Subject: Air gripper for our loading robots

Hello,

We build robot cells that load oily steel parts into machine tools, and we need a pneumatic parallel two-jaw gripper for them, 500 a year. Both fingers must close together on the centre line, 6 mm each, at 200 mm/s.

The heaviest part weighs 4 kg. Friction alone holds it, 20 mm above the jaws; please reckon with a coefficient of 0.1 and a safety factor of 2. At the finger face we need 450 N a jaw at 6 bar. Some fingers are 70 mm long, and the gripper must stand 450 N at their ends, gripping from outside or inside. Supply is 3 to 7 bar, and our valves trap the air if it fails.

The wrist is 80 mm round, and the body should match it. With the jaws open, the gripper without its hose fittings must turn inside a 95 mm circle and stand no more than 85 mm high. Mass: 1 kg at most, without fingers.

The adapter has four M5 threads on a 70 mm circle, a 25 mm centring boss and a 4 mm dowel 20 mm from the centre. Hoses end in G1/8 fittings at the rear; some adapters feed air from below instead, through M5 ports 32 mm from the centre, 30 degrees each side of the rear. Our fingers take 3 mm dowels and M5 screws in turn, at 8 mm pitch. We use magnetic switches for 4 mm C-slots. In dusty cells we add a rubber boot, whose bead needs a groove 2.5 mm wide.

We can grease every half-million cycles, with the gripper on the robot.

It should be a middle-priced product. Your partner would be a small machine shop that works from bar. There is no money for dies or moulds, and one fitter assembles by hand.

Regards,
Purchasing, robot cells

The designer's answer:

**What 4 kg asks of the piston**

The part weighs about 40 N. Two fingers at a friction of 0.1 and a factor of 2 need 40 × 2 / (2 × 0.1) = 400 N a jaw, 20 mm above the finger face. The second case is 450 N at the end of a 70 mm finger, which tries to tip the jaw out of its guide. The third isn't in the email but will happen: one finger strikes something at 7 bar, and that side takes the whole piston force.

One piston for both jaws keeps them together. I lay it flat at the bottom, as wide as the body allows. A 56 mm bore with a 20 mm rod pulls π/4 × (56² − 20²) × 0.6 = 1,289 N at 6 bar, or 1,225 N if the seals take 5%. That is 612 N a jaw.

A tall jaw loses part of this to its own guide. The ribs bear over about 26 mm, and the drive acts about 36 mm below the grip point. With greased guides at 0.1, the share left is 1 / (1 + 2 × 0.1 × 36 / 26) = 0.78, so 612 N becomes 479 N. A 50 mm bore would start from 470 N and end at 368 N, too little. A 60 mm bore would break into the air ports, whose bottoms lie 29.3 mm from the centre. So 56 mm stays.

**Turning the pull sideways**

The piston moves along the axis and the jaws across it. A 45 degree wedge is the obvious converter: compact, with few pieces. But at a friction of 0.1 it passes only 0.9 / 1.1 = 82%, which leaves 392 N at the grip point. Its slanted slots must also be ground to match.

I choose two bell cranks with equal 13 mm arms. Travel and force stay 1:1 through the stroke, because both arms shorten alike as the lever swings 13.3 degrees each way. The pivot carries 612 × √2 = 866 N. Its friction costs 0.1 × 866 × 3 / 13 = 20 N at the jaw. The two tips, sliding at their 3 mm radius, cost 0.1 × 612 × 2 × 3 / 13 = 28 N, so about 440 N remains at the grip point.

Each lever turns on a PTFE-lined 6 × 8 × 10 mm bush about a 6 × 40 mm dowel. With one jaw blocked, opening is the worst case: π/4 × 56² × 0.7 = 1,724 N on one lever. The bush then sees 1,724 × √2 / 60 = 41 MPa, and the lever's waist about 245 MPa in bending. The rounded tip presses on a line 12.8 mm long at about 1,300 MPa. That pressure calls for hardened surfaces, so levers, jaws and rod are 16MnCr5, case-hardened.

The rod has a notch on each side for the levers' inner tips, which also stop it turning. A 6.6 mm web remains between the notches. The upper tips work in a cross slot under each jaw.

**Keeping a long finger upright**

At 450 N and 70 mm, the force acts about 86 mm above the drive. The jaw pries at its guide with 450 × 86 / 26 = 1.5 kN, or 0.75 kN on each lip. A 45 degree dovetail would turn that lift into an equal push spreading the walls. A T-guide mainly lifts them, so I use ribs 4.92 mm high under lips 9.5 mm thick.

Where a rib can load it, the guide wall narrows to about 5 mm. If only 10 mm of its length carries the load, bending and tension there come to about 100 MPa. A blocked 70 mm finger at 7 bar takes 1,724 × 564 / 612 / (1 + 0.2 × 86 / 26) = 956 N, which makes that about 210 MPa, and about 320 MPa at the lip's rounded root. 7075-T6 yields at about 500 MPa, so it bears both. Both ends of each rib's top fall away in a shallow ramp, so a tipped jaw puts no edge on the coat. The outer ramp keeps the load 2.5 mm inside the groove's mouth when the jaw is open.

Longer jaws would be no steadier when open, because the groove ends at the body's rim and length beyond it guides nothing. At 35 mm the jaws span 84 mm when open.

**One body from bar**

Cylinder and guide are one piece of 7075-T6. A bolted-on guide would add a joint between the rod's bore and the cylinder; here both are turned from below in one chucking. Steel is out: body and cover weigh about 0.5 kg in aluminium and would weigh 1.4 kg in steel. Both are turned, milled and hard anodised, and the bores are honed after coating.

The upper part is only 45 mm wide, which with four 9 mm scallops leaves room for the heads of the four M5 mounting screws. They pass through body and cover. The cover closes the cylinder with a spigot and four M4 screws, each loaded with 1,724 / 4 = 431 N at 7 bar.

The piston is turned aluminium. It stops on a 30 mm pad at each end, so the jaws never meet; 2 mm stays between them. Round each pad the air reaches 1,756 mm², which starts the piston with 527 N at 3 bar. Levers, jaws and slot caps are milled from bar, and the rod is turned. Nothing needs a die.

**Air, switches and grease**

The G1/8 ports sit on two flats at the rear. Each is blind, and a 2 mm feed in its floor enters the cylinder beyond the piston seal's travel. A branch runs down to an M5 port in the mounting face, plugged as delivered. O-rings are nitrile, because the parts are oily. A bought ring magnet on the piston works switches in two C-slots at the rear; their leads leave at the ledge or through notches in the cover. The magnet is bonded with elastic adhesive, since the ring is brittle and the piston grows when warm.

An M3 hole in each jaw's end leads grease to the lever's upper tip and both ribs, with the gripper in place.

The levers' inner tips would have to live on their first grease, so a 2 mm hole runs down from the key socket in the rod's head to a 1.5 mm cross hole between the notches. With the jaws open and the air let off, a pointed nozzle pressed into the socket fills both notches, and their open ends pass some grease on to the rod's bore. The nozzle also pushes the rod down, which would close the jaws on it, so a 13.5 mm block, slotted for the nozzle, must first go between them. The web can spare the metal. If one jaw is blocked while closing at 7 bar, 1,504 N pulls 6.85 mm off the rod's axis, and the cross hole raises the web's stress from about 88 to 95 MPa. Even four times that at the hole's edge, 380 MPa, is well below the 600 MPa or so at which the steel's core yields.

**Getting the levers in**

The lever slot is open at both ends for assembly. The fitter puts in the rod from above and the piston from below, joins them with an M6 screw while a hex key holds the rod, and closes the cover. With the piston down, each jaw pushes its lever along the slot's floor until the tip enters the rod's notch. A cap then shuts the slot. Last comes the pivot pin, which slides through the front wall and is pressed into the rear one up to a shoulder. For service, a 3 mm punch drives it out from behind.

**Check against the email**

- Grip at the finger face: met with greased guides, 564 / (1 + 0.2 × 16 / 26) = 502 N against 450 N. Dry, at a friction of 0.17, about 438 N is left.
- Payload: met at 6 bar with greased guides, about 440 N against 400 N. If guides and levers run dry and friction reaches 0.17, about 360 N is left and the factor falls to 1.8. Greasing matters.
- 450 N at the end of a 70 mm finger: met as a static load. I expect about 150 MPa at the lip's rounded root from repeated inside grips at 7 bar; fatigue is to be tested.
- Stroke: met, 6 mm a jaw. The jaws move together, but play in tips, bush and rod gives each about 0.2 mm of backlash.
- 200 mm/s: to be tested, as all air passes 2 mm feeds.
- 3 to 7 bar: starting force is met, 527 N at 3 bar against about 32 N of seal friction; the rated grip needs 6 bar. At 3 bar about 220 N is left, a factor of 1.1, and a 4 kg part could drop. So the manual requires a pressure switch in each air line, between valve and gripper, which keeps the robot from lifting it below 5.5 bar, where 440 × 5.5 / 6 = 403 N remains. That is only just enough, so the grip must be measured before the switches are set. Below 5.5 bar the payload is missed, and this stays open: please say whether your cells can keep that pressure. If not, each needs a pressure booster before its valve, as a piston big enough for 3 bar, about 73 mm across, would leave no room for ports and screws in the 80 mm body.
- Air failure: the grip relies on your valves, as I fit no spring. How long it lasts isn't shown: at 5.5 bar any leak takes it below 400 N, so the leakage must be measured and your robot must set the part down in time.
- Size: met, 84 mm across the open jaws (95 allowed) and 74.5 mm high over the finger dowels (85 allowed), on an 80 mm body.
- Mass: about 0.9 kg by estimate, to be weighed.
- Adapter, hoses, fingers and switch slots: met, with four 5.5 mm holes on 70 mm, a 25 mm recess, a 4 mm hole 20 mm out, G1/8 and M5 ports 30 degrees each side of the rear, 3 mm dowels and M5 threads at 8 mm pitch, and 4.2 mm slots. Switching points are to be tested.
- Greasing on the robot: met for the ribs, the rod and both tips of each lever. The seals have no grease passage and rely on the grease from assembly. A dry gripper misses the factor of 2, so the interval is your half-million cycles and no longer; it is to be tested, and so is how long the seals last on their first grease.
- Dust: missed so far. The boot's groove is there, but the switch slots cross it at the rear and leave two gaps under the bead, and a bracket flat at each end cuts its depth from 1.4 to 0.6 mm. A rubber plug must fill each slot at the groove, and the leads then leave through the cover. The flats must end below the groove, unless your boot's bead proves to hold in 0.6 mm. Whether the switch for open jaws leaves room for its plug has to be worked out from your switch's data: the magnet's middle then stands only 4.4 mm below the groove, and the switch may reach further than that beyond its sensing point. How well the boot keeps out dust is to be tested, and liquid can get in. Without the boot, neither jaw slot nor rod has a wiper.
- Shop and tooling: met. Price: not costed; it must be worked out for 500 a year before release.

The slot plugs and the shorter bracket flats aren't in the model below yet, and must be settled before its release.

design.py (build123d, millimetres) builds the pieces and their assembly, and ends with product, the parts list, where each made piece names the folder of its shop programs. Its other words: bodies: what moves as one, the first standing still; joins: how the copies of a body hold; joints: a tree, each at 0 in the pose drawn; stops: copies that meet at the end of a range; loops: pins that close a linkage; order: each copy with the way it comes from, and how far; show: about six seconds of the product at work; along: threaded on before the wire is fixed; carries: the load of its use; yearly: how many are made in a year; spec: the ratings, loads, sizes and flows of such a product; drives: what moves each axis; tools: tool points with their payload.

FILE: design.py
"""Pneumatic two-jaw parallel gripper, 80 mm round body: one piston moves both jaws through two bell cranks."""
import math

from build123d import *


# Threads: major diameter, pitch, tap drill
M3, M4, M5, M6 = (3, 0.5, 2.5), (4, 0.7, 3.3), (5, 0.8, 4.2), (6, 1, 5)
G18 = (9.73, 0.907, 8.8)  # G1/8 pipe thread, ISO 228-1
TAP_RUN_OUT, TAP_LEAD = 1.6, 2  # pitches of drilled hole under a thread, and of the tap's own lead
MOUTH = 0.3  # chamfer at tapped and reamed mouths
REAM_STOCK, REAM_RUN_OUT = 0.2, 0.6
PRESS, SLIP = 0.02, 0.03  # interference of a pressed dowel or bush, and play where a pin turns or slides in
BREAK, LEAD_IN = 0.3, 0.5  # edge breaks, and chamfers that guide a piece in
ROOT_R = 0.76  # radius in loaded and hardened corners
FLAT_STOCK = 0.08  # what is ground off a hardened flat

# Body and base cover; heights count from the mounting face
BODY_D = 80
BODY_R = BODY_D / 2
SEAM_Z, LEDGE_Z, TOP_Z = 9, 35.5, 65.5
BOOT_Z, BOOT_W = 30.5, 2.5  # groove for the bead of a dust boot
BOOT_DEPTH = 1.4
FLATS, TOP_CHAMFER = 45, 0.5
CORNER_X, CORNER_ANGLE = 32.4, 28  # facet that breaks each upright corner of the walls
RIM_SWEEP = 100  # the chamfer of each ledge's rim stops short of the wall
MOUNT_PCD, MOUNT_D, SCALLOP_D, SPOT_DEPTH = 70, 5.5, 9, 0.5  # for four M5 cap screws, ISO 4762
BRACKET_X, BRACKET_Z, BRACKET_HOLE_Z = 39.2, 22.5, 28  # flat for a switch bracket at each end
BRACKET_THREAD = 6

# Guide. Here and in the cylinder, each play includes 0.015 for the hard coat on every aluminium face.
JAW_SLOT_W, GUIDE_W, GUIDE_Z, GUIDE_H = 22, 30, 51, 5
GUIDE_PLAY, NECK_PLAY = 0.08, 0.2
LIP_CHAMFER = 0.8  # clears the unground root of a rib by 0.2
LEVER_SLOT_W = 13

# Jaw; its own origin is the middle of the lower edge of its inner face
JAW_L, JAW_H, JAW_CHAMFER = 35, 19.5, 0.4
RIB_LEAD_IN, RIB_LAND_Y = 1, 11.4  # a rib's top is ground from here outward
RIB_CHAMFER = 0.9  # clears the rounded root of the lip wherever the jaw lies in its play
RAMP_L, RAMP_ANGLE, RAMP_RUN = 1.2, 10, 8  # both ends of a rib's top fall away, so that a tipped jaw puts no edge on the lip
LIP_FREE, OUTER_RAMP_ANGLE = 2.5, 4  # the open jaw's outer ramp keeps the load off this much of the lip, where the wall runs out
JAW_W, RIB_W, RIB_H = JAW_SLOT_W - NECK_PLAY, GUIDE_W - GUIDE_PLAY, GUIDE_H - GUIDE_PLAY
OPEN_GAP = 14
STROKE = 6  # of the piston and of each jaw
FINGER_FIRST, FINGER_PITCH = 4, 8  # finger face: dowel, M5, dowel, M5
DOWEL_D, DOWEL_L, DOWEL_PROUD = 3, 10, 4
TARGET_X, TARGET_H, TARGET_HOLE_Z = 34.4, 11.5, 7.7  # flat for a switch target
FINGER_THREAD, TARGET_THREAD = 7, 5
DRIVE_SLOT_W, DRIVE_SLOT_DEPTH = 6, 7.5  # takes a lever's tip, and holds grease for both ribs
GREASE_D = 2  # passage from the target's thread to that slot

# Levers: bell cranks on the two cross pins in the walls. Equal arms give the 1:1 travel and force of a 45 degree wedge.
PIVOT_X, PIVOT_Z, PIVOT_D, PIVOT_L, PIVOT_MOUTH = 19.5, 42, 6, 40, 7.2
PIVOT_PUNCH_D = 3.5  # each pin stops on a shoulder in the rear wall, and is driven out through this hole
ARM, HUB_R, WAIST_R, TIP_PLAY, LEVER_W = 13, 6.3, 5.2, 0.07, 12.8  # the hub clears the slot's floor by 0.2 and its cap by 0.5
TIP_R = (DRIVE_SLOT_W - TIP_PLAY) / 2
BUSH_D, BUSH_L, BUSH_STOP_D = 8, 10, 6.6  # PTFE-lined bush to ISO 3547, pressed down to a shoulder
BUSH_SEAT = (LEVER_W + BUSH_L) / 2
SWING = math.degrees(math.asin(STROKE / 2 / ARM))  # each way from mid-stroke
DRIVE_SLOT_X = PIVOT_X + STROKE / 2 - OPEN_GAP / 2

# Slot caps shut the ends of the lever slot, through which each lever goes in with its jaw
CAP_X, CAP_W = 39.4, 12.8
CAP_SCREW_X, CAP_SCREW_Z, CAP_BORE_D = 31, 43.5, 7.5
CAP_L, CAP_H = 13.1, 14.3  # clear of lever and jaw wherever the cap is clamped within its screw's play
CAP_SEAT_Y = 11

# Cylinder
BORE, ROOF_Z, SEAL_LEAD, SEAL_LEAD_ANGLE = 56, 27.5, 0.8, 25
ROD_BORE = 20  # one bore from the cylinder to the jaw slot guides the rod's shank and head; the rod fills it, so no dirt collects
SEAL_CORD, SEAL_GROOVE_W, ROD_GROOVE_D, ROD_SEAL_Z = 1.5, 2, 22.5, 32

# Piston: it floats on its seal and stays clear of the bore when one blocked jaw tips the rod
PISTON_D, PISTON_H, PISTON_SEAT = BORE - 0.5, 8, 2
PISTON_RING, PISTON_CORD, PISTON_GROOVE_D, PISTON_GROOVE_Z, PISTON_GROOVE_W = 52, 2, 52.6, 1.8, 2.6
PISTON_RELIEF = 0.4  # round its stop pad, so that the closing air reaches its face while it lies on the roof
MAGNET_OD, MAGNET_ID, MAGNET_H, MAGNET_STEP, GLUE_GAP = 54, 48, 2, 2.4, 0.6
PISTON_HOLE, PISTON_SINK = 6.6, 13.6  # for an M6 countersunk screw, ISO 10642, tightened to 8 N m
HUB_RING, HUB_SEAT_D, HUB_SEAT_DEPTH = 6, 9.8, 1.15  # an O-ring under the rod's end seals the screw hole
SINK_HEAD_D, SINK_SCREW_L = 13.44, 16
PISTON_Z = ROOF_Z - PISTON_H

# Piston rod: a plunger with a round-bottomed notch for each lever. Its origin is at its lower end
ROD_D, ROD_THREAD = ROD_BORE - 0.1, 12.5  # 0.04 of play is left after its chrome and the body's coat
WEB, HEAD_H = 6.6, 2.7  # between the notches, and above them
CREST_W, CREST_H = 7.4, 2.3  # a ridge with 45 degree flanks stiffens the head, and sinks as fast as the jaws close over it
KEY_AF, KEY_DEPTH, KEY_PILOT_D, KEY_PILOT_DEPTH = 4, 3, 4.1, 3.6  # a hex key between the open jaws holds the rod for its screw
WEB_PASSAGE_D = 1.5  # cross hole that leads grease from the key's socket to both notches
ROD_Z = ROOF_Z - PISTON_SEAT
TIP_Z = PIVOT_Z + STROKE / 2 - ROD_Z  # the middle of the notches
HEAD_Z = TIP_Z + DRIVE_SLOT_W / 2 + HEAD_H
ROD_L = HEAD_Z + CREST_H

# Base cover
NOTCH_W, NOTCH_PITCH, NOTCH_Y = 6, 19, 35  # the rear pair lets the switch leads out; a lever in the others lifts the cover off
SIDE_NOTCH_X, SIDE_NOTCH_Y = 34.5, 11.5
SPIGOT_D, SPIGOT_Z, PAD_D = BORE - 0.12, 13, 30
SPIGOT_RING, SPIGOT_GROOVE_D, SPIGOT_GROOVE_Z = 53, 53.6, 10
PAD_Z = PISTON_Z - STROKE
SCREW_PCD, SCREW_HOLE, SCREW_BORE_D, SCREW_SEAT_Z, SCREW_L, SCREW_THREAD = 68, 4.5, 8, 4.5, 12, 9
CLOCK_ANGLE, CLOCK_L, CLOCK_IN_BODY, CLOCK_IN_COVER, CLOCK_HOLE = -22.5, 8, 5, 3.5, 3.1
PILOT_D, PILOT_DEPTH, LOCATOR_D, LOCATOR_Y, LOCATOR_DEPTH = 25, 2, 4, -20, 6  # 25 H7 and 4 H7 for the adapter plate

# Two standard 4 mm C-slots in the rear: a magnetic switch slides in from the ledge, and its own screw is locked through the throat
SWITCH_D, SWITCH_THROAT, SWITCH_Y = 4.2, 2.8, 34.5

# Air: the lower port opens the jaws and the upper one closes them
PORT_ANGLE, PORT_FACE, PORT_FULL_THREAD = 30, 39, 6.4  # radial G1/8 ports to ISO 16030 on open flats, each side of the rear
PORT_THREAD = round(PORT_FULL_THREAD + TAP_LEAD * G18[1], 1)
PORT_DEPTH = round(PORT_THREAD + TAP_RUN_OUT * G18[1], 1)
OPEN_PORT_Z, CLOSE_PORT_Z, FEED_OFFSET, FEED_D, FEED_DEPTH = 17.3, 22.2, 3.3, 2, 12  # both feeds lie beyond the piston seal's travel
RISER_R, RISER_D = 32, 2
RISER_RING, RISER_CORD, RISER_SEAT_D, RISER_SEAT_DEPTH = 3, 1, 5.2, 0.8
BOTTOM_THREAD, PLUG_L, PLUG_SUNK = 6.4, 5, 0.2  # M5 ports in the mounting face, plugged with sealant

# Lubrication: PTFE grease NLGI 2 on ribs, guides, lever tips and the rod's head, and NLGI 1 on the seals and in both bores.
# Every half-million cycles both jaws and the rod get more through their grease passages; a slotted block holds the jaws open for the rod's

# Ratings, with greased guides
BAR, MOST_BAR, SEAL_LOSS = 6, 7, 0.05
GRIP = 450  # newtons a jaw at its finger face, 400 at the grip point and 310 at the longest finger; the piston gives 13% more
GRIP_POINT, FINGER_L, PAYLOAD = 20, 70, 4  # above the finger face; kilograms that friction holds at the grip point

# Label
LABEL_W, LABEL_H, LABEL_R, LABEL_T, LABEL_Z = 26, 15, 2, 0.1, 21.5


def polar(radius, angle):
    return radius * math.cos(math.radians(angle)), radius * math.sin(math.radians(angle))


def rim(offset):
    """How far out the 80 mm circle lies at this distance from a centre line."""
    return math.sqrt(BODY_R**2 - offset**2)


MOUNT_HOLES = [polar(MOUNT_PCD / 2, a) for a in range(45, 360, 90)]
COVER_SCREWS = [polar(SCREW_PCD / 2, a) for a in range(0, 360, 90)]
CLOCK_PIN = polar(SCREW_PCD / 2, CLOCK_ANGLE)
# Each notch as the way it opens, its offset to the left of that way, and the reach of its round end
NOTCHES = [(-90, -NOTCH_PITCH / 2, NOTCH_Y), (-90, NOTCH_PITCH / 2, NOTCH_Y), (180, -SIDE_NOTCH_Y, SIDE_NOTCH_X),
           (0, SIDE_NOTCH_Y, SIDE_NOTCH_X), (90, -NOTCH_PITCH / 2, NOTCH_Y), (90, NOTCH_PITCH / 2, NOTCH_Y)]
SWITCH_SLOTS = [(x, SWITCH_Y) for x in (-NOTCH_PITCH / 2, NOTCH_PITCH / 2)]
# Each port as the way it opens, its height and the height of its feed
PORTS = [(90 + PORT_ANGLE, OPEN_PORT_Z, OPEN_PORT_Z - FEED_OFFSET), (90 - PORT_ANGLE, CLOSE_PORT_Z, CLOSE_PORT_Z + FEED_OFFSET)]
RISERS = [polar(RISER_R, way) for way, _, _ in PORTS]
RIB_BEARS_X = rim(GUIDE_W / 2) - LIP_FREE - OPEN_GAP / 2
RAMPS = [(RAMP_L, -1, RAMP_ANGLE), (RIB_BEARS_X, 1, OUTER_RAMP_ANGLE)]  # where each begins, the way it falls, and how steeply
FINGER_DOWELS = [FINGER_FIRST, FINGER_FIRST + 2 * FINGER_PITCH]
FINGER_SCREWS = [x + FINGER_PITCH for x in FINGER_DOWELS]
SEAL_LEAD_R = SEAL_LEAD * math.tan(math.radians(SEAL_LEAD_ANGLE))
ON_FLOOR = (Align.CENTER, Align.CENTER, Align.MIN)
HANGING = (Align.CENTER, Align.CENTER, Align.MAX)


def facing(point, normal):
    return Plane(origin=point, z_dir=normal)


def drilled_depth(thread, depth):
    return depth + TAP_RUN_OUT * thread[1]


def tapped_hole(thread, depth):
    CounterSinkHole(thread[0] / 2, thread[0] / 2 + MOUTH, depth, 90)
    Hole(thread[2] / 2, drilled_depth(thread, depth))


def reamed_hole(d, depth):
    CounterSinkHole(d / 2, d / 2 + MOUTH, depth, 90)
    Hole((round(d, 1) - REAM_STOCK) / 2, depth + REAM_RUN_OUT)


def hex_socket(across_flats, top, depth):
    with BuildSketch(Plane.XY.offset(top - depth)) as socket:
        RegularPolygon(across_flats / 2, 6, major_radius=False)
    extrude(socket.sketch, amount=depth, mode=Mode.SUBTRACT)


def flared_side(offset, side, run_out=3):
    """Where a slot's wall at this offset turns into its lead-in at the rim, and a point beyond the rim."""
    x = rim(offset) - LEAD_IN
    return [(x, offset), (x + run_out, offset + side * run_out)]


def slot_outline(width):
    """A slot right across the body, with a lead-in at each mouth."""
    right = flared_side(-width / 2, -1) + flared_side(width / 2, 1)[::-1]
    return right + [(-x, -y) for x, y in right]


def wall_outline(reach=46):
    """The outer face of the rear wall with its two corner facets, from left to right."""
    y = FLATS / 2 - (reach - CORNER_X) * math.tan(math.radians(CORNER_ANGLE))
    return [(-reach, y), (-CORNER_X, FLATS / 2), (CORNER_X, FLATS / 2), (reach, y)]


def lever_outline():
    """The lever's arcs, anticlockwise about the pivot, each as (start, end, centre, convex); arms point up and to the left."""
    hub, tip = HUB_R + WAIST_R, TIP_R + WAIST_R
    along = (hub**2 - tip**2 + ARM**2) / (2 * ARM)
    across = math.sqrt(hub**2 - along**2)
    pivot, corners = Vector(0, 0), []
    for way in (90, 180):
        end = Vector(ARM, 0).rotate(Axis.Z, way)
        first, second = (Vector(along, side * across).rotate(Axis.Z, way) for side in (-1, 1))
        corners += [(first * HUB_R / hub, first, False), (end + (first - end) * TIP_R / tip, end, True),
                    (end + (second - end) * TIP_R / tip, second, False), (second * HUB_R / hub, pivot, True)]
    return [(a, b[0], centre, convex) for (a, centre, convex), b in zip(corners, corners[1:] + corners[:1])]


def make_body():
    """Cylinder and guide in one piece."""
    with BuildPart() as ledge_room:  # what is cut away beside one wall
        with BuildSketch(Plane.XY.offset(LEDGE_Z)):
            wall = wall_outline()
            Polygon(*wall, (wall[-1][0], BODY_D), (wall[0][0], BODY_D), align=None)
        extrude(amount=TOP_Z)
        fillet([e for e in ledge_room.edges().group_by(Axis.Z)[0] if e.center().Y < FLATS / 2 + 1], ROOT_R)

    with BuildPart() as rib_room:  # both rib grooves
        with BuildSketch(Plane.XY.offset(GUIDE_Z)):
            Polygon(*slot_outline(GUIDE_W), align=None)
        extrude(amount=GUIDE_H)
        fillet([e for e in rib_room.edges().group_by(Axis.Z)[-1] if abs(e.center().Y) > JAW_SLOT_W / 2], ROOT_R)

    with BuildPart() as body:
        # Turned blank: cylinder, rod bore with its seal groove and lead-in, boot groove
        boot_r, boot_top = BODY_R - BOOT_DEPTH, BOOT_Z + BOOT_W
        rod_r, groove_low, groove_high = ROD_BORE / 2, ROD_SEAL_Z - SEAL_GROOVE_W / 2, ROD_SEAL_Z + SEAL_GROOVE_W / 2
        with BuildSketch(Plane.XZ):
            Polygon((BORE / 2 + SEAL_LEAD_R, SEAM_Z), (BODY_R - BREAK, SEAM_Z), (BODY_R, SEAM_Z + BREAK),
                    (BODY_R, BOOT_Z - BREAK), (BODY_R - BREAK, BOOT_Z), (boot_r, BOOT_Z), (boot_r, boot_top),
                    (BODY_R - BREAK, boot_top), (BODY_R, boot_top + BREAK), (BODY_R, TOP_Z),
                    (rod_r + BREAK, TOP_Z), (rod_r + BREAK, GUIDE_Z), (rod_r, GUIDE_Z - BREAK),
                    (rod_r, groove_high), (ROD_GROOVE_D / 2, groove_high), (ROD_GROOVE_D / 2, groove_low), (rod_r, groove_low),
                    (rod_r, ROOF_Z + BREAK), (rod_r + BREAK, ROOF_Z), (BORE / 2, ROOF_Z), (BORE / 2, SEAM_Z + SEAL_LEAD), align=None)
        revolve(axis=Axis.Z)

        # Ledges, scallops and mounting holes
        with PolarLocations(0, 2):
            add(ledge_room.part, mode=Mode.SUBTRACT)
        with Locations(Plane.XY.offset(TOP_Z)), Locations(*MOUNT_HOLES):
            CounterBoreHole(MOUNT_D / 2, SCALLOP_D / 2, TOP_Z - LEDGE_Z + SPOT_DEPTH)
        for way in (-90, 90):
            with BuildSketch(Plane.XZ.rotated((0, 0, way - RIM_SWEEP / 2))):
                Polygon((BODY_R - BREAK - 1, LEDGE_Z + 1), (BODY_R + 1, LEDGE_Z - BREAK - 1), (BODY_R + 1, LEDGE_Z + 1), align=None)
            revolve(axis=Axis.Z, revolution_arc=RIM_SWEEP, mode=Mode.SUBTRACT)

        # Jaw slot, rib grooves and lever slot
        for width, floor, roof in ((JAW_SLOT_W, GUIDE_Z, TOP_Z), (LEVER_SLOT_W, LEDGE_Z, GUIDE_Z)):
            with BuildSketch(Plane.XY.offset(floor)):
                Polygon(*slot_outline(width), align=None)
            extrude(amount=roof - floor, mode=Mode.SUBTRACT)
        add(rib_room.part, mode=Mode.SUBTRACT)
        chamfer(body.edges().group_by(Axis.Z)[-1], TOP_CHAMFER)
        with BuildSketch(Plane.YZ):
            with Locations((0, GUIDE_Z + GUIDE_H)), GridLocations(JAW_SLOT_W, 0, 2, 1):
                RegularPolygon(LIP_CHAMFER, 4)
        extrude(amount=BODY_R, both=True, mode=Mode.SUBTRACT)

        # Pivot holes: a pin slides through the front wall and is pressed only into the rear one
        with Locations(*[facing((x, -FLATS / 2, PIVOT_Z), (0, -1, 0)) for x in (-PIVOT_X, PIVOT_X)]):
            CounterSinkHole((PIVOT_D + SLIP) / 2, PIVOT_MOUTH / 2, FLATS / 2, 90)
            reamed_hole(PIVOT_D - PRESS, (FLATS + PIVOT_L) / 2 - REAM_RUN_OUT)
            Hole(PIVOT_PUNCH_D / 2)

        for side in (-1, 1):
            with Locations(facing((side * CAP_SCREW_X, side * FLATS / 2, CAP_SCREW_Z), (0, side, 0))):
                CounterSinkHole(CAP_BORE_D / 2, CAP_BORE_D / 2 + LEAD_IN, FLATS / 2 - CAP_SEAT_Y, 90)
                Hole(SCREW_HOLE / 2, FLATS / 2)
            with Locations((side * (BRACKET_X + 1), 0, BRACKET_Z)):
                Box(2, FLATS, LEDGE_Z - BRACKET_Z, align=ON_FLOOR, mode=Mode.SUBTRACT)
            with Locations(facing((side * BRACKET_X, 0, BRACKET_HOLE_Z), (side, 0, 0))):
                tapped_hole(M3, BRACKET_THREAD)

        # Air ports, each with a feed into the cylinder and a riser from a seal's seat in the seam
        for (way, z, feed_z), riser in zip(PORTS, RISERS):
            face, outward = polar(PORT_FACE, way), (*polar(1, way), 0)
            with Locations(Location((*face, SEAM_Z), way)):
                Box(2, FLATS, BOOT_Z - SEAM_Z, align=(Align.MIN, Align.CENTER, Align.MIN), mode=Mode.SUBTRACT)
            with Locations(facing((*face, z), outward)):
                CounterSinkHole(G18[0] / 2, G18[0] / 2 + MOUTH, PORT_THREAD, 90)
                Hole(G18[2] / 2, PORT_DEPTH)
            with Locations(facing((*face, feed_z), outward)):
                Hole(FEED_D / 2, FEED_DEPTH)
            with Locations(facing((*riser, SEAM_Z), (0, 0, -1))):
                CounterBoreHole(RISER_D / 2, RISER_SEAT_D / 2, RISER_SEAT_DEPTH, z - SEAM_Z)

        # C-slots for the switches, from the rear ledge to the seam
        with Locations(*[(*at, LEDGE_Z) for at in SWITCH_SLOTS]):
            CounterSinkHole(SWITCH_D / 2, SWITCH_D / 2 + MOUTH, LEDGE_Z, 90)
            Box(SWITCH_THROAT, BODY_R, LEDGE_Z, align=(Align.CENTER, Align.MIN, Align.MAX), mode=Mode.SUBTRACT)

        # Holes in the seam face
        with Locations(*[facing((*at, SEAM_Z), (0, 0, -1)) for at in COVER_SCREWS]):
            tapped_hole(M4, SCREW_THREAD)
        with Locations(facing((*CLOCK_PIN, SEAM_Z), (0, 0, -1))):
            reamed_hole(DOWEL_D - PRESS, CLOCK_IN_BODY)
    return body.part


def make_base_cover():
    """Shuts the cylinder and carries the mounting face."""
    with BuildPart() as cover:
        # Turned blank: pilot recess, spigot with its seal groove, stop pad for the piston
        spigot_r, groove_top = SPIGOT_D / 2, SPIGOT_GROOVE_Z + SEAL_GROOVE_W
        with BuildSketch(Plane.XZ):
            Polygon((0, PILOT_DEPTH), (PILOT_D / 2, PILOT_DEPTH), (PILOT_D / 2, BREAK), (PILOT_D / 2 + BREAK, 0),
                    (BODY_R - LEAD_IN, 0), (BODY_R, LEAD_IN), (BODY_R, SEAM_Z - BREAK), (BODY_R - BREAK, SEAM_Z),
                    (spigot_r, SEAM_Z), (spigot_r, SPIGOT_GROOVE_Z), (SPIGOT_GROOVE_D / 2, SPIGOT_GROOVE_Z),
                    (SPIGOT_GROOVE_D / 2, groove_top), (spigot_r, groove_top), (spigot_r, SPIGOT_Z - LEAD_IN),
                    (spigot_r - LEAD_IN, SPIGOT_Z), (PAD_D / 2, SPIGOT_Z), (PAD_D / 2, PAD_Z), (0, PAD_Z), align=None)
        revolve(axis=Axis.Z)

        # Notches in the rim
        for way, offset, reach in NOTCHES:
            right, left = offset - NOTCH_W / 2, offset + NOTCH_W / 2
            with BuildSketch(Plane.XY.rotated((0, 0, way))):
                with BuildLine():
                    Polyline((reach, right), *flared_side(right, -1), *flared_side(left, 1)[::-1], (reach, left))
                    ThreePointArc((reach, left), (reach - NOTCH_W / 2, offset), (reach, right))
                make_face()
            extrude(amount=SEAM_Z, dir=(0, 0, 1), mode=Mode.SUBTRACT)

        # Holes from the mounting face
        with Locations(*[facing((*at, 0), (0, 0, -1)) for at in MOUNT_HOLES]):
            CounterSinkHole(MOUNT_D / 2, MOUNT_D / 2 + MOUTH, None, 90)
        with Locations(*[facing((*at, 0), (0, 0, -1)) for at in COVER_SCREWS]):
            CounterBoreHole(SCREW_HOLE / 2, SCREW_BORE_D / 2, SCREW_SEAT_Z)
        with Locations(*[facing((*at, 0), (0, 0, -1)) for at in RISERS]):
            tapped_hole(M5, BOTTOM_THREAD)
        with Locations(facing((0, LOCATOR_Y, 0), (0, 0, -1))):
            reamed_hole(LOCATOR_D, LOCATOR_DEPTH)

        # Holes from the seam face
        with Locations(*[(*at, SEAM_Z) for at in RISERS]):
            Hole(RISER_D / 2)
        with Locations((*CLOCK_PIN, SEAM_Z)):
            reamed_hole(CLOCK_HOLE, CLOCK_IN_COVER)
    return cover.part


def jaw_outline(width, lead_in=0):
    """A jaw from above: its outer end has the body's radius, and its inner end enters the guide first."""
    with BuildSketch() as plan:
        Rectangle(JAW_L, width, align=(Align.MIN, Align.CENTER))
        with Locations((JAW_L - BODY_R, 0)):
            Circle(BODY_R, mode=Mode.INTERSECT)
        if lead_in:
            chamfer(plan.vertices().group_by(Axis.X)[0], lead_in)
    return plan.sketch


def make_jaw():
    """A T-slide that carries one of the user's fingers."""
    with BuildPart() as jaw:
        # T-section: the neck with its unground root radii, then the ground ribs
        with BuildSketch(Plane.YZ) as tee:
            Rectangle(RIB_W, RIB_H + FLAT_STOCK, align=(Align.CENTER, Align.MIN))
            Rectangle(JAW_W, JAW_H, align=(Align.CENTER, Align.MIN))
            fillet([v for v in tee.vertices() if math.isclose(abs(v.X), JAW_W / 2) and v.Y < JAW_H / 2], ROOT_R)
            Rectangle(2 * RIB_LAND_Y, JAW_H, align=(Align.CENTER, Align.MIN), mode=Mode.INTERSECT)
            Rectangle(RIB_W, RIB_H, align=(Align.CENTER, Align.MIN))
            chamfer([v for v in tee.vertices() if abs(v.X) > RIB_LAND_Y + 1 and v.Y > RIB_H / 2], RIB_CHAMFER)
        extrude(amount=JAW_L + 1)

        # Outline, flat for a switch target, edge chamfers
        extrude(jaw_outline(RIB_W, RIB_LEAD_IN), amount=JAW_H, mode=Mode.INTERSECT)
        with Locations((TARGET_X, 0, 0)):
            Box(JAW_L, JAW_W, TARGET_H, align=(Align.MIN, Align.CENTER, Align.MIN), mode=Mode.SUBTRACT)
        levels = jaw.edges().group_by(Axis.Z)
        chamfer(levels[0] + levels[-1], JAW_CHAMFER)

        # Ramps at both ends of each rib
        with BuildSketch(Plane.XZ.offset(RIB_LAND_Y), Plane.XZ.offset(-RIB_W)):
            for x, way, angle in RAMPS:
                run, drop = polar(RAMP_RUN, angle)
                Polygon(*[(x, RIB_H), (x + way * run, RIB_H - drop), (x + way * run, RIB_H)][::way], align=None)
        extrude(amount=RIB_W - RIB_LAND_Y, mode=Mode.SUBTRACT)

        # Cross slot for the lever
        with BuildSketch(Plane.XZ):
            with Locations((DRIVE_SLOT_X, 0)):
                RectangleRounded(DRIVE_SLOT_W, 2 * DRIVE_SLOT_DEPTH, ROOT_R)
                with GridLocations(DRIVE_SLOT_W, 0, 2, 1):
                    RegularPolygon(LEAD_IN, 4)
        extrude(amount=RIB_W, both=True, mode=Mode.SUBTRACT)

        # Finger face
        with Locations(*[(x, 0, JAW_H) for x in FINGER_SCREWS]):
            tapped_hole(M5, FINGER_THREAD)
        with Locations(*[(x, 0, JAW_H) for x in FINGER_DOWELS]):
            reamed_hole(DOWEL_D - PRESS, DOWEL_L - DOWEL_PROUD)

        # Thread for the target or a grease nipple, and the passage behind it
        with Locations(facing((TARGET_X, 0, TARGET_HOLE_Z), (1, 0, 0))):
            tapped_hole(M3, TARGET_THREAD)
            Hole(GREASE_D / 2, TARGET_X - DRIVE_SLOT_X)
    return jaw.part


def make_lever():
    """A bell crank with equal arms, lying flat with its pivot on Z"""
    with BuildPart() as lever:
        with BuildSketch():
            with BuildLine():
                for start, end, centre, convex in lever_outline():
                    outward = (end - start).rotate(Axis.Z, -90 if convex else 90).normalized()
                    ThreePointArc(start, centre + outward * (start - centre).length, end)
            make_face()
        extrude(amount=LEVER_W)
        with Locations((0, 0, LEVER_W)):
            CounterSinkHole(BUSH_D / 2, BUSH_D / 2 + MOUTH, BUSH_SEAT, 90)
        with Locations(facing((0, 0, 0), (0, 0, -1))):
            CounterSinkHole(BUSH_STOP_D / 2, BUSH_STOP_D / 2 + MOUTH, None, 90)
    return lever.part


def make_piston():
    """A disc with a seal groove, a step for the magnet, a stop pad and seats for the rod and the hub seal"""
    face_z, step_z, step_r, r = PISTON_H - PISTON_RELIEF, PISTON_H - MAGNET_STEP, (MAGNET_ID - GLUE_GAP) / 2, PISTON_D / 2
    groove_top, seat_r, seat_z = PISTON_GROOVE_Z + PISTON_GROOVE_W, ROD_BORE / 2, PISTON_H - PISTON_SEAT
    with BuildPart() as piston:
        with BuildSketch(Plane.XZ):
            Polygon((0, 0), (r - LEAD_IN, 0), (r, LEAD_IN), (r, PISTON_GROOVE_Z), (PISTON_GROOVE_D / 2, PISTON_GROOVE_Z),
                    (PISTON_GROOVE_D / 2, groove_top), (r, groove_top), (r, step_z - LEAD_IN), (r - LEAD_IN, step_z),
                    (step_r, step_z), (step_r, face_z - BREAK), (step_r - BREAK, face_z), (PAD_D / 2, face_z), (PAD_D / 2, PISTON_H),
                    (seat_r + BREAK, PISTON_H), (seat_r, PISTON_H - BREAK), (seat_r, seat_z), (0, seat_z), align=None)
        revolve(axis=Axis.Z)
        with Locations((0, 0, seat_z)):
            Hole(HUB_SEAT_D / 2, HUB_SEAT_DEPTH)
        with Locations(facing((0, 0, 0), (0, 0, -1))):
            CounterSinkHole(PISTON_HOLE / 2, PISTON_SINK / 2, None, 90)
    return piston.part


def make_piston_rod():
    """A ground plunger whose two notches take the levers, which also keep it from turning"""
    r, notch_r = ROD_D / 2, DRIVE_SLOT_W / 2
    with BuildPart() as rod:
        with BuildSketch(Plane.XZ):
            Polygon((0, 0), (r - SEAL_LEAD_R, 0), (r, SEAL_LEAD), (r, ROD_L - BREAK), (r - BREAK, ROD_L), (0, ROD_L), align=None)
        revolve(axis=Axis.Z)

        # A notch and a flank of the crest on each side
        with BuildSketch(Plane.XZ) as sides:
            Polygon((CREST_W / 2, ROD_L), (CREST_W / 2 + CREST_H, HEAD_Z), (r - BREAK, HEAD_Z), (r + BREAK, HEAD_Z - 2 * BREAK),
                    (r + BREAK, ROD_L), align=None)
            fillet(sides.vertices().sort_by(Axis.X)[1], notch_r)
            with Locations((WEB / 2 + r, TIP_Z)):
                SlotOverall(ROD_D, DRIVE_SLOT_W)
            mirror(about=Plane.YZ)
        extrude(amount=ROD_D, both=True, mode=Mode.SUBTRACT)

        # Thread for the piston screw, the socket for a key, and the grease passage from there to both notches
        with Locations(facing((0, 0, 0), (0, 0, -1))):
            tapped_hole(M6, ROD_THREAD)
        with Locations((0, 0, ROD_L)):
            CounterSinkHole(KEY_PILOT_D / 2, KEY_PILOT_D / 2 + MOUTH, KEY_PILOT_DEPTH, 90)
            Hole(GREASE_D / 2, ROD_L - TIP_Z + WEB_PASSAGE_D)
        with Locations(facing((0, 0, TIP_Z), (1, 0, 0))):
            Hole(WEB_PASSAGE_D / 2)
        hex_socket(KEY_AF, ROD_L, KEY_DEPTH)
    return rod.part


def make_slot_cap():
    """Shuts one end of the lever slot. Its screw runs along Z, into the face at z = 0."""
    with BuildPart() as cap:
        with Locations((CAP_X - CAP_SCREW_X, LEDGE_Z - CAP_SCREW_Z, 0)):
            Box(CAP_L, CAP_H, CAP_W, align=(Align.MAX, Align.MIN, Align.MIN))
        levels = cap.edges().group_by(Axis.Z)
        chamfer(levels[0] + levels[-1], LEAD_IN)
        with Locations(facing((0, 0, CAP_W), (0, 0, 1)), facing((0, 0, 0), (0, 0, -1))):
            CounterSinkHole(M4[0] / 2, M4[0] / 2 + MOUTH, None, 90)
    return cap.part


# Bought parts

def make_cap_screw():
    head_d, head_h = 7, 4
    with BuildPart() as screw:
        Cylinder(head_d / 2, head_h, align=ON_FLOOR)
        Cylinder(M4[0] / 2, SCREW_L, align=HANGING)
        levels = screw.edges().group_by(Axis.Z)
        chamfer(levels[0] + levels[-1], 0.4)
        hex_socket(3, head_h, 2.2)
    return screw.part


def make_piston_screw():
    with BuildPart() as screw:
        Cone(M6[0] / 2, SINK_HEAD_D / 2, (SINK_HEAD_D - M6[0]) / 2, align=HANGING)
        Cylinder(M6[0] / 2, SINK_SCREW_L, align=HANGING)
        chamfer(screw.edges().group_by(Axis.Z)[0], 0.6)
        hex_socket(4, 0, 2.6)
    return screw.part


def make_port_plug():
    with BuildPart() as plug:
        Cylinder(M5[0] / 2, PLUG_L, align=HANGING)
        chamfer(plug.edges().group_by(Axis.Z)[0], 0.6)
        hex_socket(2.5, 0, 1.6)
    return plug.part


def make_dowel(d, length):
    """A hardened dowel with a chamfer to enter by and a rounded head."""
    with BuildPart() as dowel:
        Cylinder(d / 2, length, align=ON_FLOOR)
        chamfer(dowel.edges().group_by(Axis.Z)[0], d / 10)
        fillet(dowel.edges().group_by(Axis.Z)[-1], d / 5)
    return dowel.part


def make_ring(inner, outer, height):
    with BuildPart() as ring:
        Cylinder(outer / 2, height, align=ON_FLOOR)
        Hole(inner / 2)
        chamfer(ring.edges().filter_by(GeomType.CIRCLE), 0.2)
    return ring.part


def make_o_ring(bore, cord):
    """At its free size, though its groove stretches and flattens it"""
    with BuildPart() as ring:
        Torus((bore + cord) / 2, cord / 2)
    return ring.part


def make_label():
    """The type label, without its print."""
    with BuildPart() as label:
        Cylinder(BODY_R + LABEL_T, 2 * LABEL_H)
        Hole(BODY_R)
        with BuildSketch(Plane.XZ):
            RectangleRounded(LABEL_W, LABEL_H, LABEL_R)
        extrude(amount=BODY_D, mode=Mode.INTERSECT)
    return label.part


if __name__ == "__main__":
    jaw, lever, slot_cap = make_jaw(), make_lever(), make_slot_cap()
    cap_screw, port_plug = make_cap_screw(), make_port_plug()
    finger_dowel, pivot_pin = make_dowel(DOWEL_D, DOWEL_L), make_dowel(PIVOT_D, PIVOT_L)
    bush = make_ring(PIVOT_D + SLIP, BUSH_D + PRESS, BUSH_L)  # the press mandrel sizes its bore
    riser_seal = make_o_ring(RISER_RING, RISER_CORD)

    sides = [Rot(0, 0, 0), Rot(0, 0, 180)]  # right, then left
    upside_down, toward_front = Rot(180, 0, 0), Rot(90, 0, 0)
    jaw_place = Pos(OPEN_GAP / 2, 0, GUIDE_Z)
    pivot = Pos(PIVOT_X, 0, PIVOT_Z) * Rot(0, SWING, 0) * toward_front

    assembly = Compound(children=[
        Location() * make_body(),  # Body-1
        Location() * make_base_cover(),  # Base cover-1
        *[side * jaw_place * jaw for side in sides],  # Jaw
        *[side * jaw_place * Pos(x, 0, JAW_H + DOWEL_PROUD - DOWEL_L) * finger_dowel for side in sides for x in FINGER_DOWELS],  # Finger dowel
        *[side * pivot * Pos(0, 0, -LEVER_W / 2) * lever for side in sides],  # Lever
        *[side * pivot * Pos(0, 0, -BUSH_L / 2) * bush for side in sides],  # Lever bush
        *[Pos(x, PIVOT_L / 2, PIVOT_Z) * toward_front * pivot_pin for x in (PIVOT_X, -PIVOT_X)],  # Pivot pin
        *[side * Pos(CAP_SCREW_X, LEVER_SLOT_W / 2, CAP_SCREW_Z) * toward_front * slot_cap for side in sides],  # Slot cap
        *[side * Pos(CAP_SCREW_X, CAP_SEAT_Y, CAP_SCREW_Z) * Rot(-90, 0, 0) * cap_screw for side in sides],  # Slot cap screw
        Pos(0, 0, ROD_Z) * make_piston_rod(),  # Piston rod-1
        Pos(0, 0, PISTON_Z) * make_piston(),  # Piston-1
        Pos(0, 0, PISTON_Z + (PISTON_SINK - SINK_HEAD_D) / 2) * upside_down * make_piston_screw(),  # Piston screw-1
        Pos(0, 0, ROOF_Z - MAGNET_STEP) * make_ring(MAGNET_ID, MAGNET_OD, MAGNET_H),  # Ring magnet-1
        Pos(0, 0, PISTON_Z + PISTON_GROOVE_Z + PISTON_GROOVE_W / 2) * make_o_ring(PISTON_RING, PISTON_CORD),  # Piston seal-1
        Pos(0, 0, ROD_Z - HUB_SEAT_DEPTH / 2) * make_o_ring(HUB_RING, SEAL_CORD),  # Hub seal-1
        Pos(0, 0, ROD_SEAL_Z) * make_o_ring(ROD_BORE, SEAL_CORD),  # Rod seal-1
        Pos(0, 0, SPIGOT_GROOVE_Z + SEAL_GROOVE_W / 2) * make_o_ring(SPIGOT_RING, SEAL_CORD),  # Cover seal-1
        *[Pos(*at, SEAM_Z + RISER_SEAT_DEPTH / 2) * riser_seal for at in RISERS],  # Passage seal
        *[Pos(*at, PLUG_SUNK) * upside_down * port_plug for at in RISERS],  # Port plug
        *[Pos(*at, SCREW_SEAT_Z) * upside_down * cap_screw for at in COVER_SCREWS],  # Cover screw
        Pos(*CLOCK_PIN, SEAM_Z + CLOCK_IN_BODY) * upside_down * make_dowel(DOWEL_D, CLOCK_L),  # Clocking pin-1
        Pos(0, 0, LABEL_Z) * make_label(),  # Label-1
    ])

UP, DOWN, FRONT, REAR, RIGHT = [0, 0, 1], [0, 0, -1], [0, -1, 0], [0, 1, 0], [1, 0, 0]
HARD_COAT = "#2b2a26 hard anodised aluminium"
TIP_REACH = ARM * math.cos(math.radians(SWING))
FINGER_X, FINGER_Z = OPEN_GAP / 2 + sum(FINGER_SCREWS) / 2, GUIDE_Z + JAW_H
PULL = round(math.pi / 4 * (BORE**2 - ROD_BORE**2) * BAR / 10 * (1 - SEAL_LOSS))  # newtons when closing, after the seals' friction
HANDS = [("right", 1, 1), ("left", 2, -1)]  # name, number of the copy, side along X

product = {
    "name": "Pneumatic two-jaw parallel gripper, 80 mm round body",
    "yearly": 500,
    "pieces": {
        "Body": {"folder": "body", "material": "aluminium 7075-T6", "finish": HARD_COAT},
        "Base cover": {"folder": "base_cover", "material": "aluminium 7075-T6", "finish": HARD_COAT},
        "Slot cap": {"folder": "slot_cap", "material": "aluminium 7075-T6", "finish": HARD_COAT},
        "Piston": {"folder": "piston", "material": "aluminium 7075-T6", "finish": HARD_COAT},
        "Jaw": {"folder": "jaw", "material": "case-hardening steel 16MnCr5", "finish": "#86847c steel"},
        "Lever": {"folder": "lever", "material": "case-hardening steel 16MnCr5", "finish": "blackened steel"},
        "Piston rod": {"folder": "piston_rod", "material": "case-hardening steel 16MnCr5", "finish": "chrome"},
        "Finger dowel": {"bought": "hardened dowel pin ISO 8734 3x10", "material": "bearing steel 100Cr6", "finish": "polished steel", "grams": 0.55},
        "Pivot pin": {"bought": "hardened dowel pin ISO 8734 6x40", "material": "bearing steel 100Cr6", "finish": "#5c5b57 steel", "grams": 8.8},
        "Clocking pin": {"bought": "hardened dowel pin ISO 8734 3x8", "material": "bearing steel 100Cr6", "finish": "polished steel", "grams": 0.44},
        "Lever bush": {"bought": "self-lubricating PTFE-lined bronze plain bush ISO 3547 6x8x10", "material": "phosphor bronze", "finish": "bronze", "grams": 1.9},
        "Slot cap screw": {"bought": "ISO4762 M4x12", "finish": "blackened steel"},
        "Cover screw": {"bought": "ISO4762 M4x12", "finish": "blackened steel"},
        "Piston screw": {"bought": "ISO10642 M6x16", "finish": "blackened steel"},
        "Port plug": {"bought": "ISO4026 M5x5", "finish": "blackened steel"},
        "Piston seal": {"bought": "ORING 52x2", "material": "rubber NBR"},
        "Hub seal": {"bought": "ORING 6x1.5", "material": "rubber NBR"},
        "Rod seal": {"bought": "ORING 20x1.5", "material": "rubber NBR"},
        "Cover seal": {"bought": "ORING 53x1.5", "material": "rubber NBR"},
        "Passage seal": {"bought": "ORING 3x1", "material": "rubber NBR"},
        "Ring magnet": {"bought": "NdFeB ring magnet 54x48x2, axially magnetised", "material": "NdFeB", "finish": "nickel", "grams": 7.2},
        "Label": {"bought": "self-adhesive polyester label 26x15", "material": "PET", "finish": "white plastic", "grams": 0.05},
    },
    "bodies": {
        "frame": ["Body-1"],
        "piston": ["Piston-1", "Piston rod-1", "Piston screw-1", "Piston seal-1", "Hub seal-1", "Ring magnet-1"],
        **{f"{hand} lever": [f"Lever-{n}", f"Lever bush-{n}"] for hand, n, _ in HANDS},
        **{f"{hand} jaw": [f"Jaw-{n}", f"Finger dowel-{2 * n - 1}", f"Finger dowel-{2 * n}"] for hand, n, _ in HANDS},
    },
    "joins": [
        *[[f"Finger dowel-{k}", f"Jaw-{(k + 1) // 2}", "press"] for k in (1, 2, 3, 4)],
        *[[f"Lever bush-{n}", f"Lever-{n}", "press"] for n in (1, 2)],
        *[[f"Pivot pin-{n}", "Body-1", "press"] for n in (1, 2)],
        ["Clocking pin-1", "Body-1", "press"],
        # Elastic polyurethane adhesive, 45 Shore A, which lets the warm piston grow inside the brittle ring
        ["Ring magnet-1", "Piston-1", "glue"],
        ["Label-1", "Body-1", "glue"],
        ["Piston screw-1", "Piston rod-1", "glue"],
        *[[f"Port plug-{n}", "Base cover-1", "glue"] for n in (1, 2)],  # thread sealant
    ],
    "joints": [
        {"name": "piston", "type": "slide", "on": "frame", "moves": "piston", "at": [0, 0, PISTON_Z], "axis": UP, "range": [-STROKE, 0]},
        *[{"name": f"{hand} lever", "type": "hinge", "on": "frame", "moves": f"{hand} lever", "at": [s * PIVOT_X, 0, PIVOT_Z],
           "axis": [0, s, 0], "range": [-2 * SWING, 0]} for hand, _, s in HANDS],
        *[{"name": f"{hand} jaw", "type": "slide", "on": "frame", "moves": f"{hand} jaw", "at": [s * FINGER_X, 0, GUIDE_Z + GUIDE_H / 2],
           "axis": [s, 0, 0], "range": [-STROKE, 0]} for hand, _, s in HANDS],
    ],
    "loops": [
        *[{"between": ["piston", f"{hand} lever"], "type": "slot", "at": [s * (PIVOT_X - TIP_REACH), 0, PIVOT_Z + STROKE / 2],
           "axis": REAR, "along": RIGHT} for hand, _, s in HANDS],
        *[{"between": [f"{hand} jaw", f"{hand} lever"], "type": "slot", "at": [s * (PIVOT_X + STROKE / 2), 0, PIVOT_Z + TIP_REACH],
           "axis": REAR, "along": UP} for hand, _, s in HANDS],
    ],
    "stops": [{"joint": "piston", "at": 0, "between": ["Piston-1", "Body-1"]},
              {"joint": "piston", "at": -STROKE, "between": ["Piston-1", "Base cover-1"]}],
    # Supply: compressed air, 3 to 7 bar, from the host's 5/2 valve, through a pressure switch in each line, to the two G1/8 ports. The gripper itself has no electric parts.
    "drives": [{"joint": "piston", "by": ["Body-1", "Piston-1"], "rated": PULL, "peak": round(PULL * MOST_BAR / BAR), "speed": 200, "brake": False}],
    "tools": [{"on": "Jaw-1", "at": [0, 0, FINGER_Z + GRIP_POINT], "payload_kg": PAYLOAD}],
    "carries": [{"on": ["Jaw-1", "Jaw-2"], "newtons": 10 * PAYLOAD}],
    "order": [
        {"put": ["Body-1"]},
        {"put": ["Rod seal-1"], "from": DOWN, "travel": 30},
        {"put": ["Clocking pin-1"], "from": DOWN, "travel": 15},
        {"put": ["Piston rod-1"], "from": UP, "travel": 45},
        {"group": "piston", "steps": [
            {"put": ["Piston-1"]},
            {"put": ["Piston seal-1"], "from": UP, "travel": 12},
            {"put": ["Hub seal-1"], "from": UP, "travel": 10},
            {"put": ["Ring magnet-1"], "from": UP, "travel": 10}]},
        {"put": ["@piston"], "from": DOWN, "travel": 30},
        {"put": ["Piston screw-1"], "from": DOWN, "travel": 35},
        {"put": ["Passage seal-1", "Passage seal-2"], "from": DOWN, "travel": 10},
        {"group": "cover", "steps": [
            {"put": ["Base cover-1"]},
            {"put": ["Cover seal-1"], "from": UP, "travel": 10},
            {"put": ["Port plug-1", "Port plug-2"], "from": DOWN, "travel": 10}]},
        {"put": ["@cover"], "from": DOWN, "travel": 15},
        {"put": [f"Cover screw-{k}" for k in (1, 2, 3, 4)], "from": DOWN, "travel": 20},
        *[step for hand, n, s in HANDS for step in (
            {"group": f"{hand} slide", "steps": [
                {"put": [f"Lever-{n}"]},
                {"put": [f"Lever bush-{n}"], "from": [0, -s, 0], "travel": 20},
                {"put": [f"Jaw-{n}"], "from": UP, "travel": 15},
                {"put": [f"Finger dowel-{2 * n - 1}", f"Finger dowel-{2 * n}"], "from": UP, "travel": 12}]},
            {"put": [f"@{hand} slide"], "from": [s, 0, 0], "travel": 45},
            {"put": [f"Slot cap-{n}"], "from": [s, 0, 0], "travel": 20},
            {"put": [f"Slot cap screw-{n}"], "from": [0, s, 0], "travel": 45},
            {"put": [f"Pivot pin-{n}"], "from": FRONT, "travel": 65})],
        {"put": ["Label-1"], "from": FRONT, "travel": 10},
    ],
    "show": [{"move": {"piston": -STROKE}, "seconds": 1.2}, {"move": {"piston": 0}, "seconds": 1.2},
             {"move": {"piston": -STROKE}, "seconds": 0.6}, {"move": {"piston": 0}, "seconds": 0.6},
             {"move": {"piston": -STROKE}, "seconds": 1.2}, {"move": {"piston": 0}, "seconds": 1.2}],
    "spec": {
        "size": [OPEN_GAP + 2 * JAW_L, BODY_D, FINGER_Z + DOWEL_PROUD],
        "grams": 900,
        "mates": [["Body-1", "G1/8"], ["Base cover-1", "PCD 70"], ["Jaw-1", "M5"], ["Jaw-2", "M5"]],
        "work": [{"drive": "piston", "by": "fluid", "out": f"{hand} jaw", "travel": STROKE, "newtons": GRIP, "rated": PULL} for hand, _, _ in HANDS],
        # Each jaw is rated for its whole grip at the end of the longest finger
        "loads": [{"in": "Body-1", "bar": MOST_BAR}, {"in": "Base cover-1", "bar": MOST_BAR},
                  *[{"on": f"Jaw-{n}", "newtons": GRIP, "way": [s, 0, 0], "at": [s * FINGER_X, 0, FINGER_Z + FINGER_L]} for _, n, s in HANDS]],
        "flows": [{"of": "air", "bar": MOST_BAR, "in": [*polar(PORT_FACE - 1, way), z], "out": [*polar(PAD_D / 2, way), room],
                   "open": {"piston": at}, "bore": RISER_D}
                  for (way, z, _), room, at in zip(PORTS, (PISTON_Z - STROKE / 2, ROOF_Z - STROKE / 2), (0, -STROKE))],
    },
}
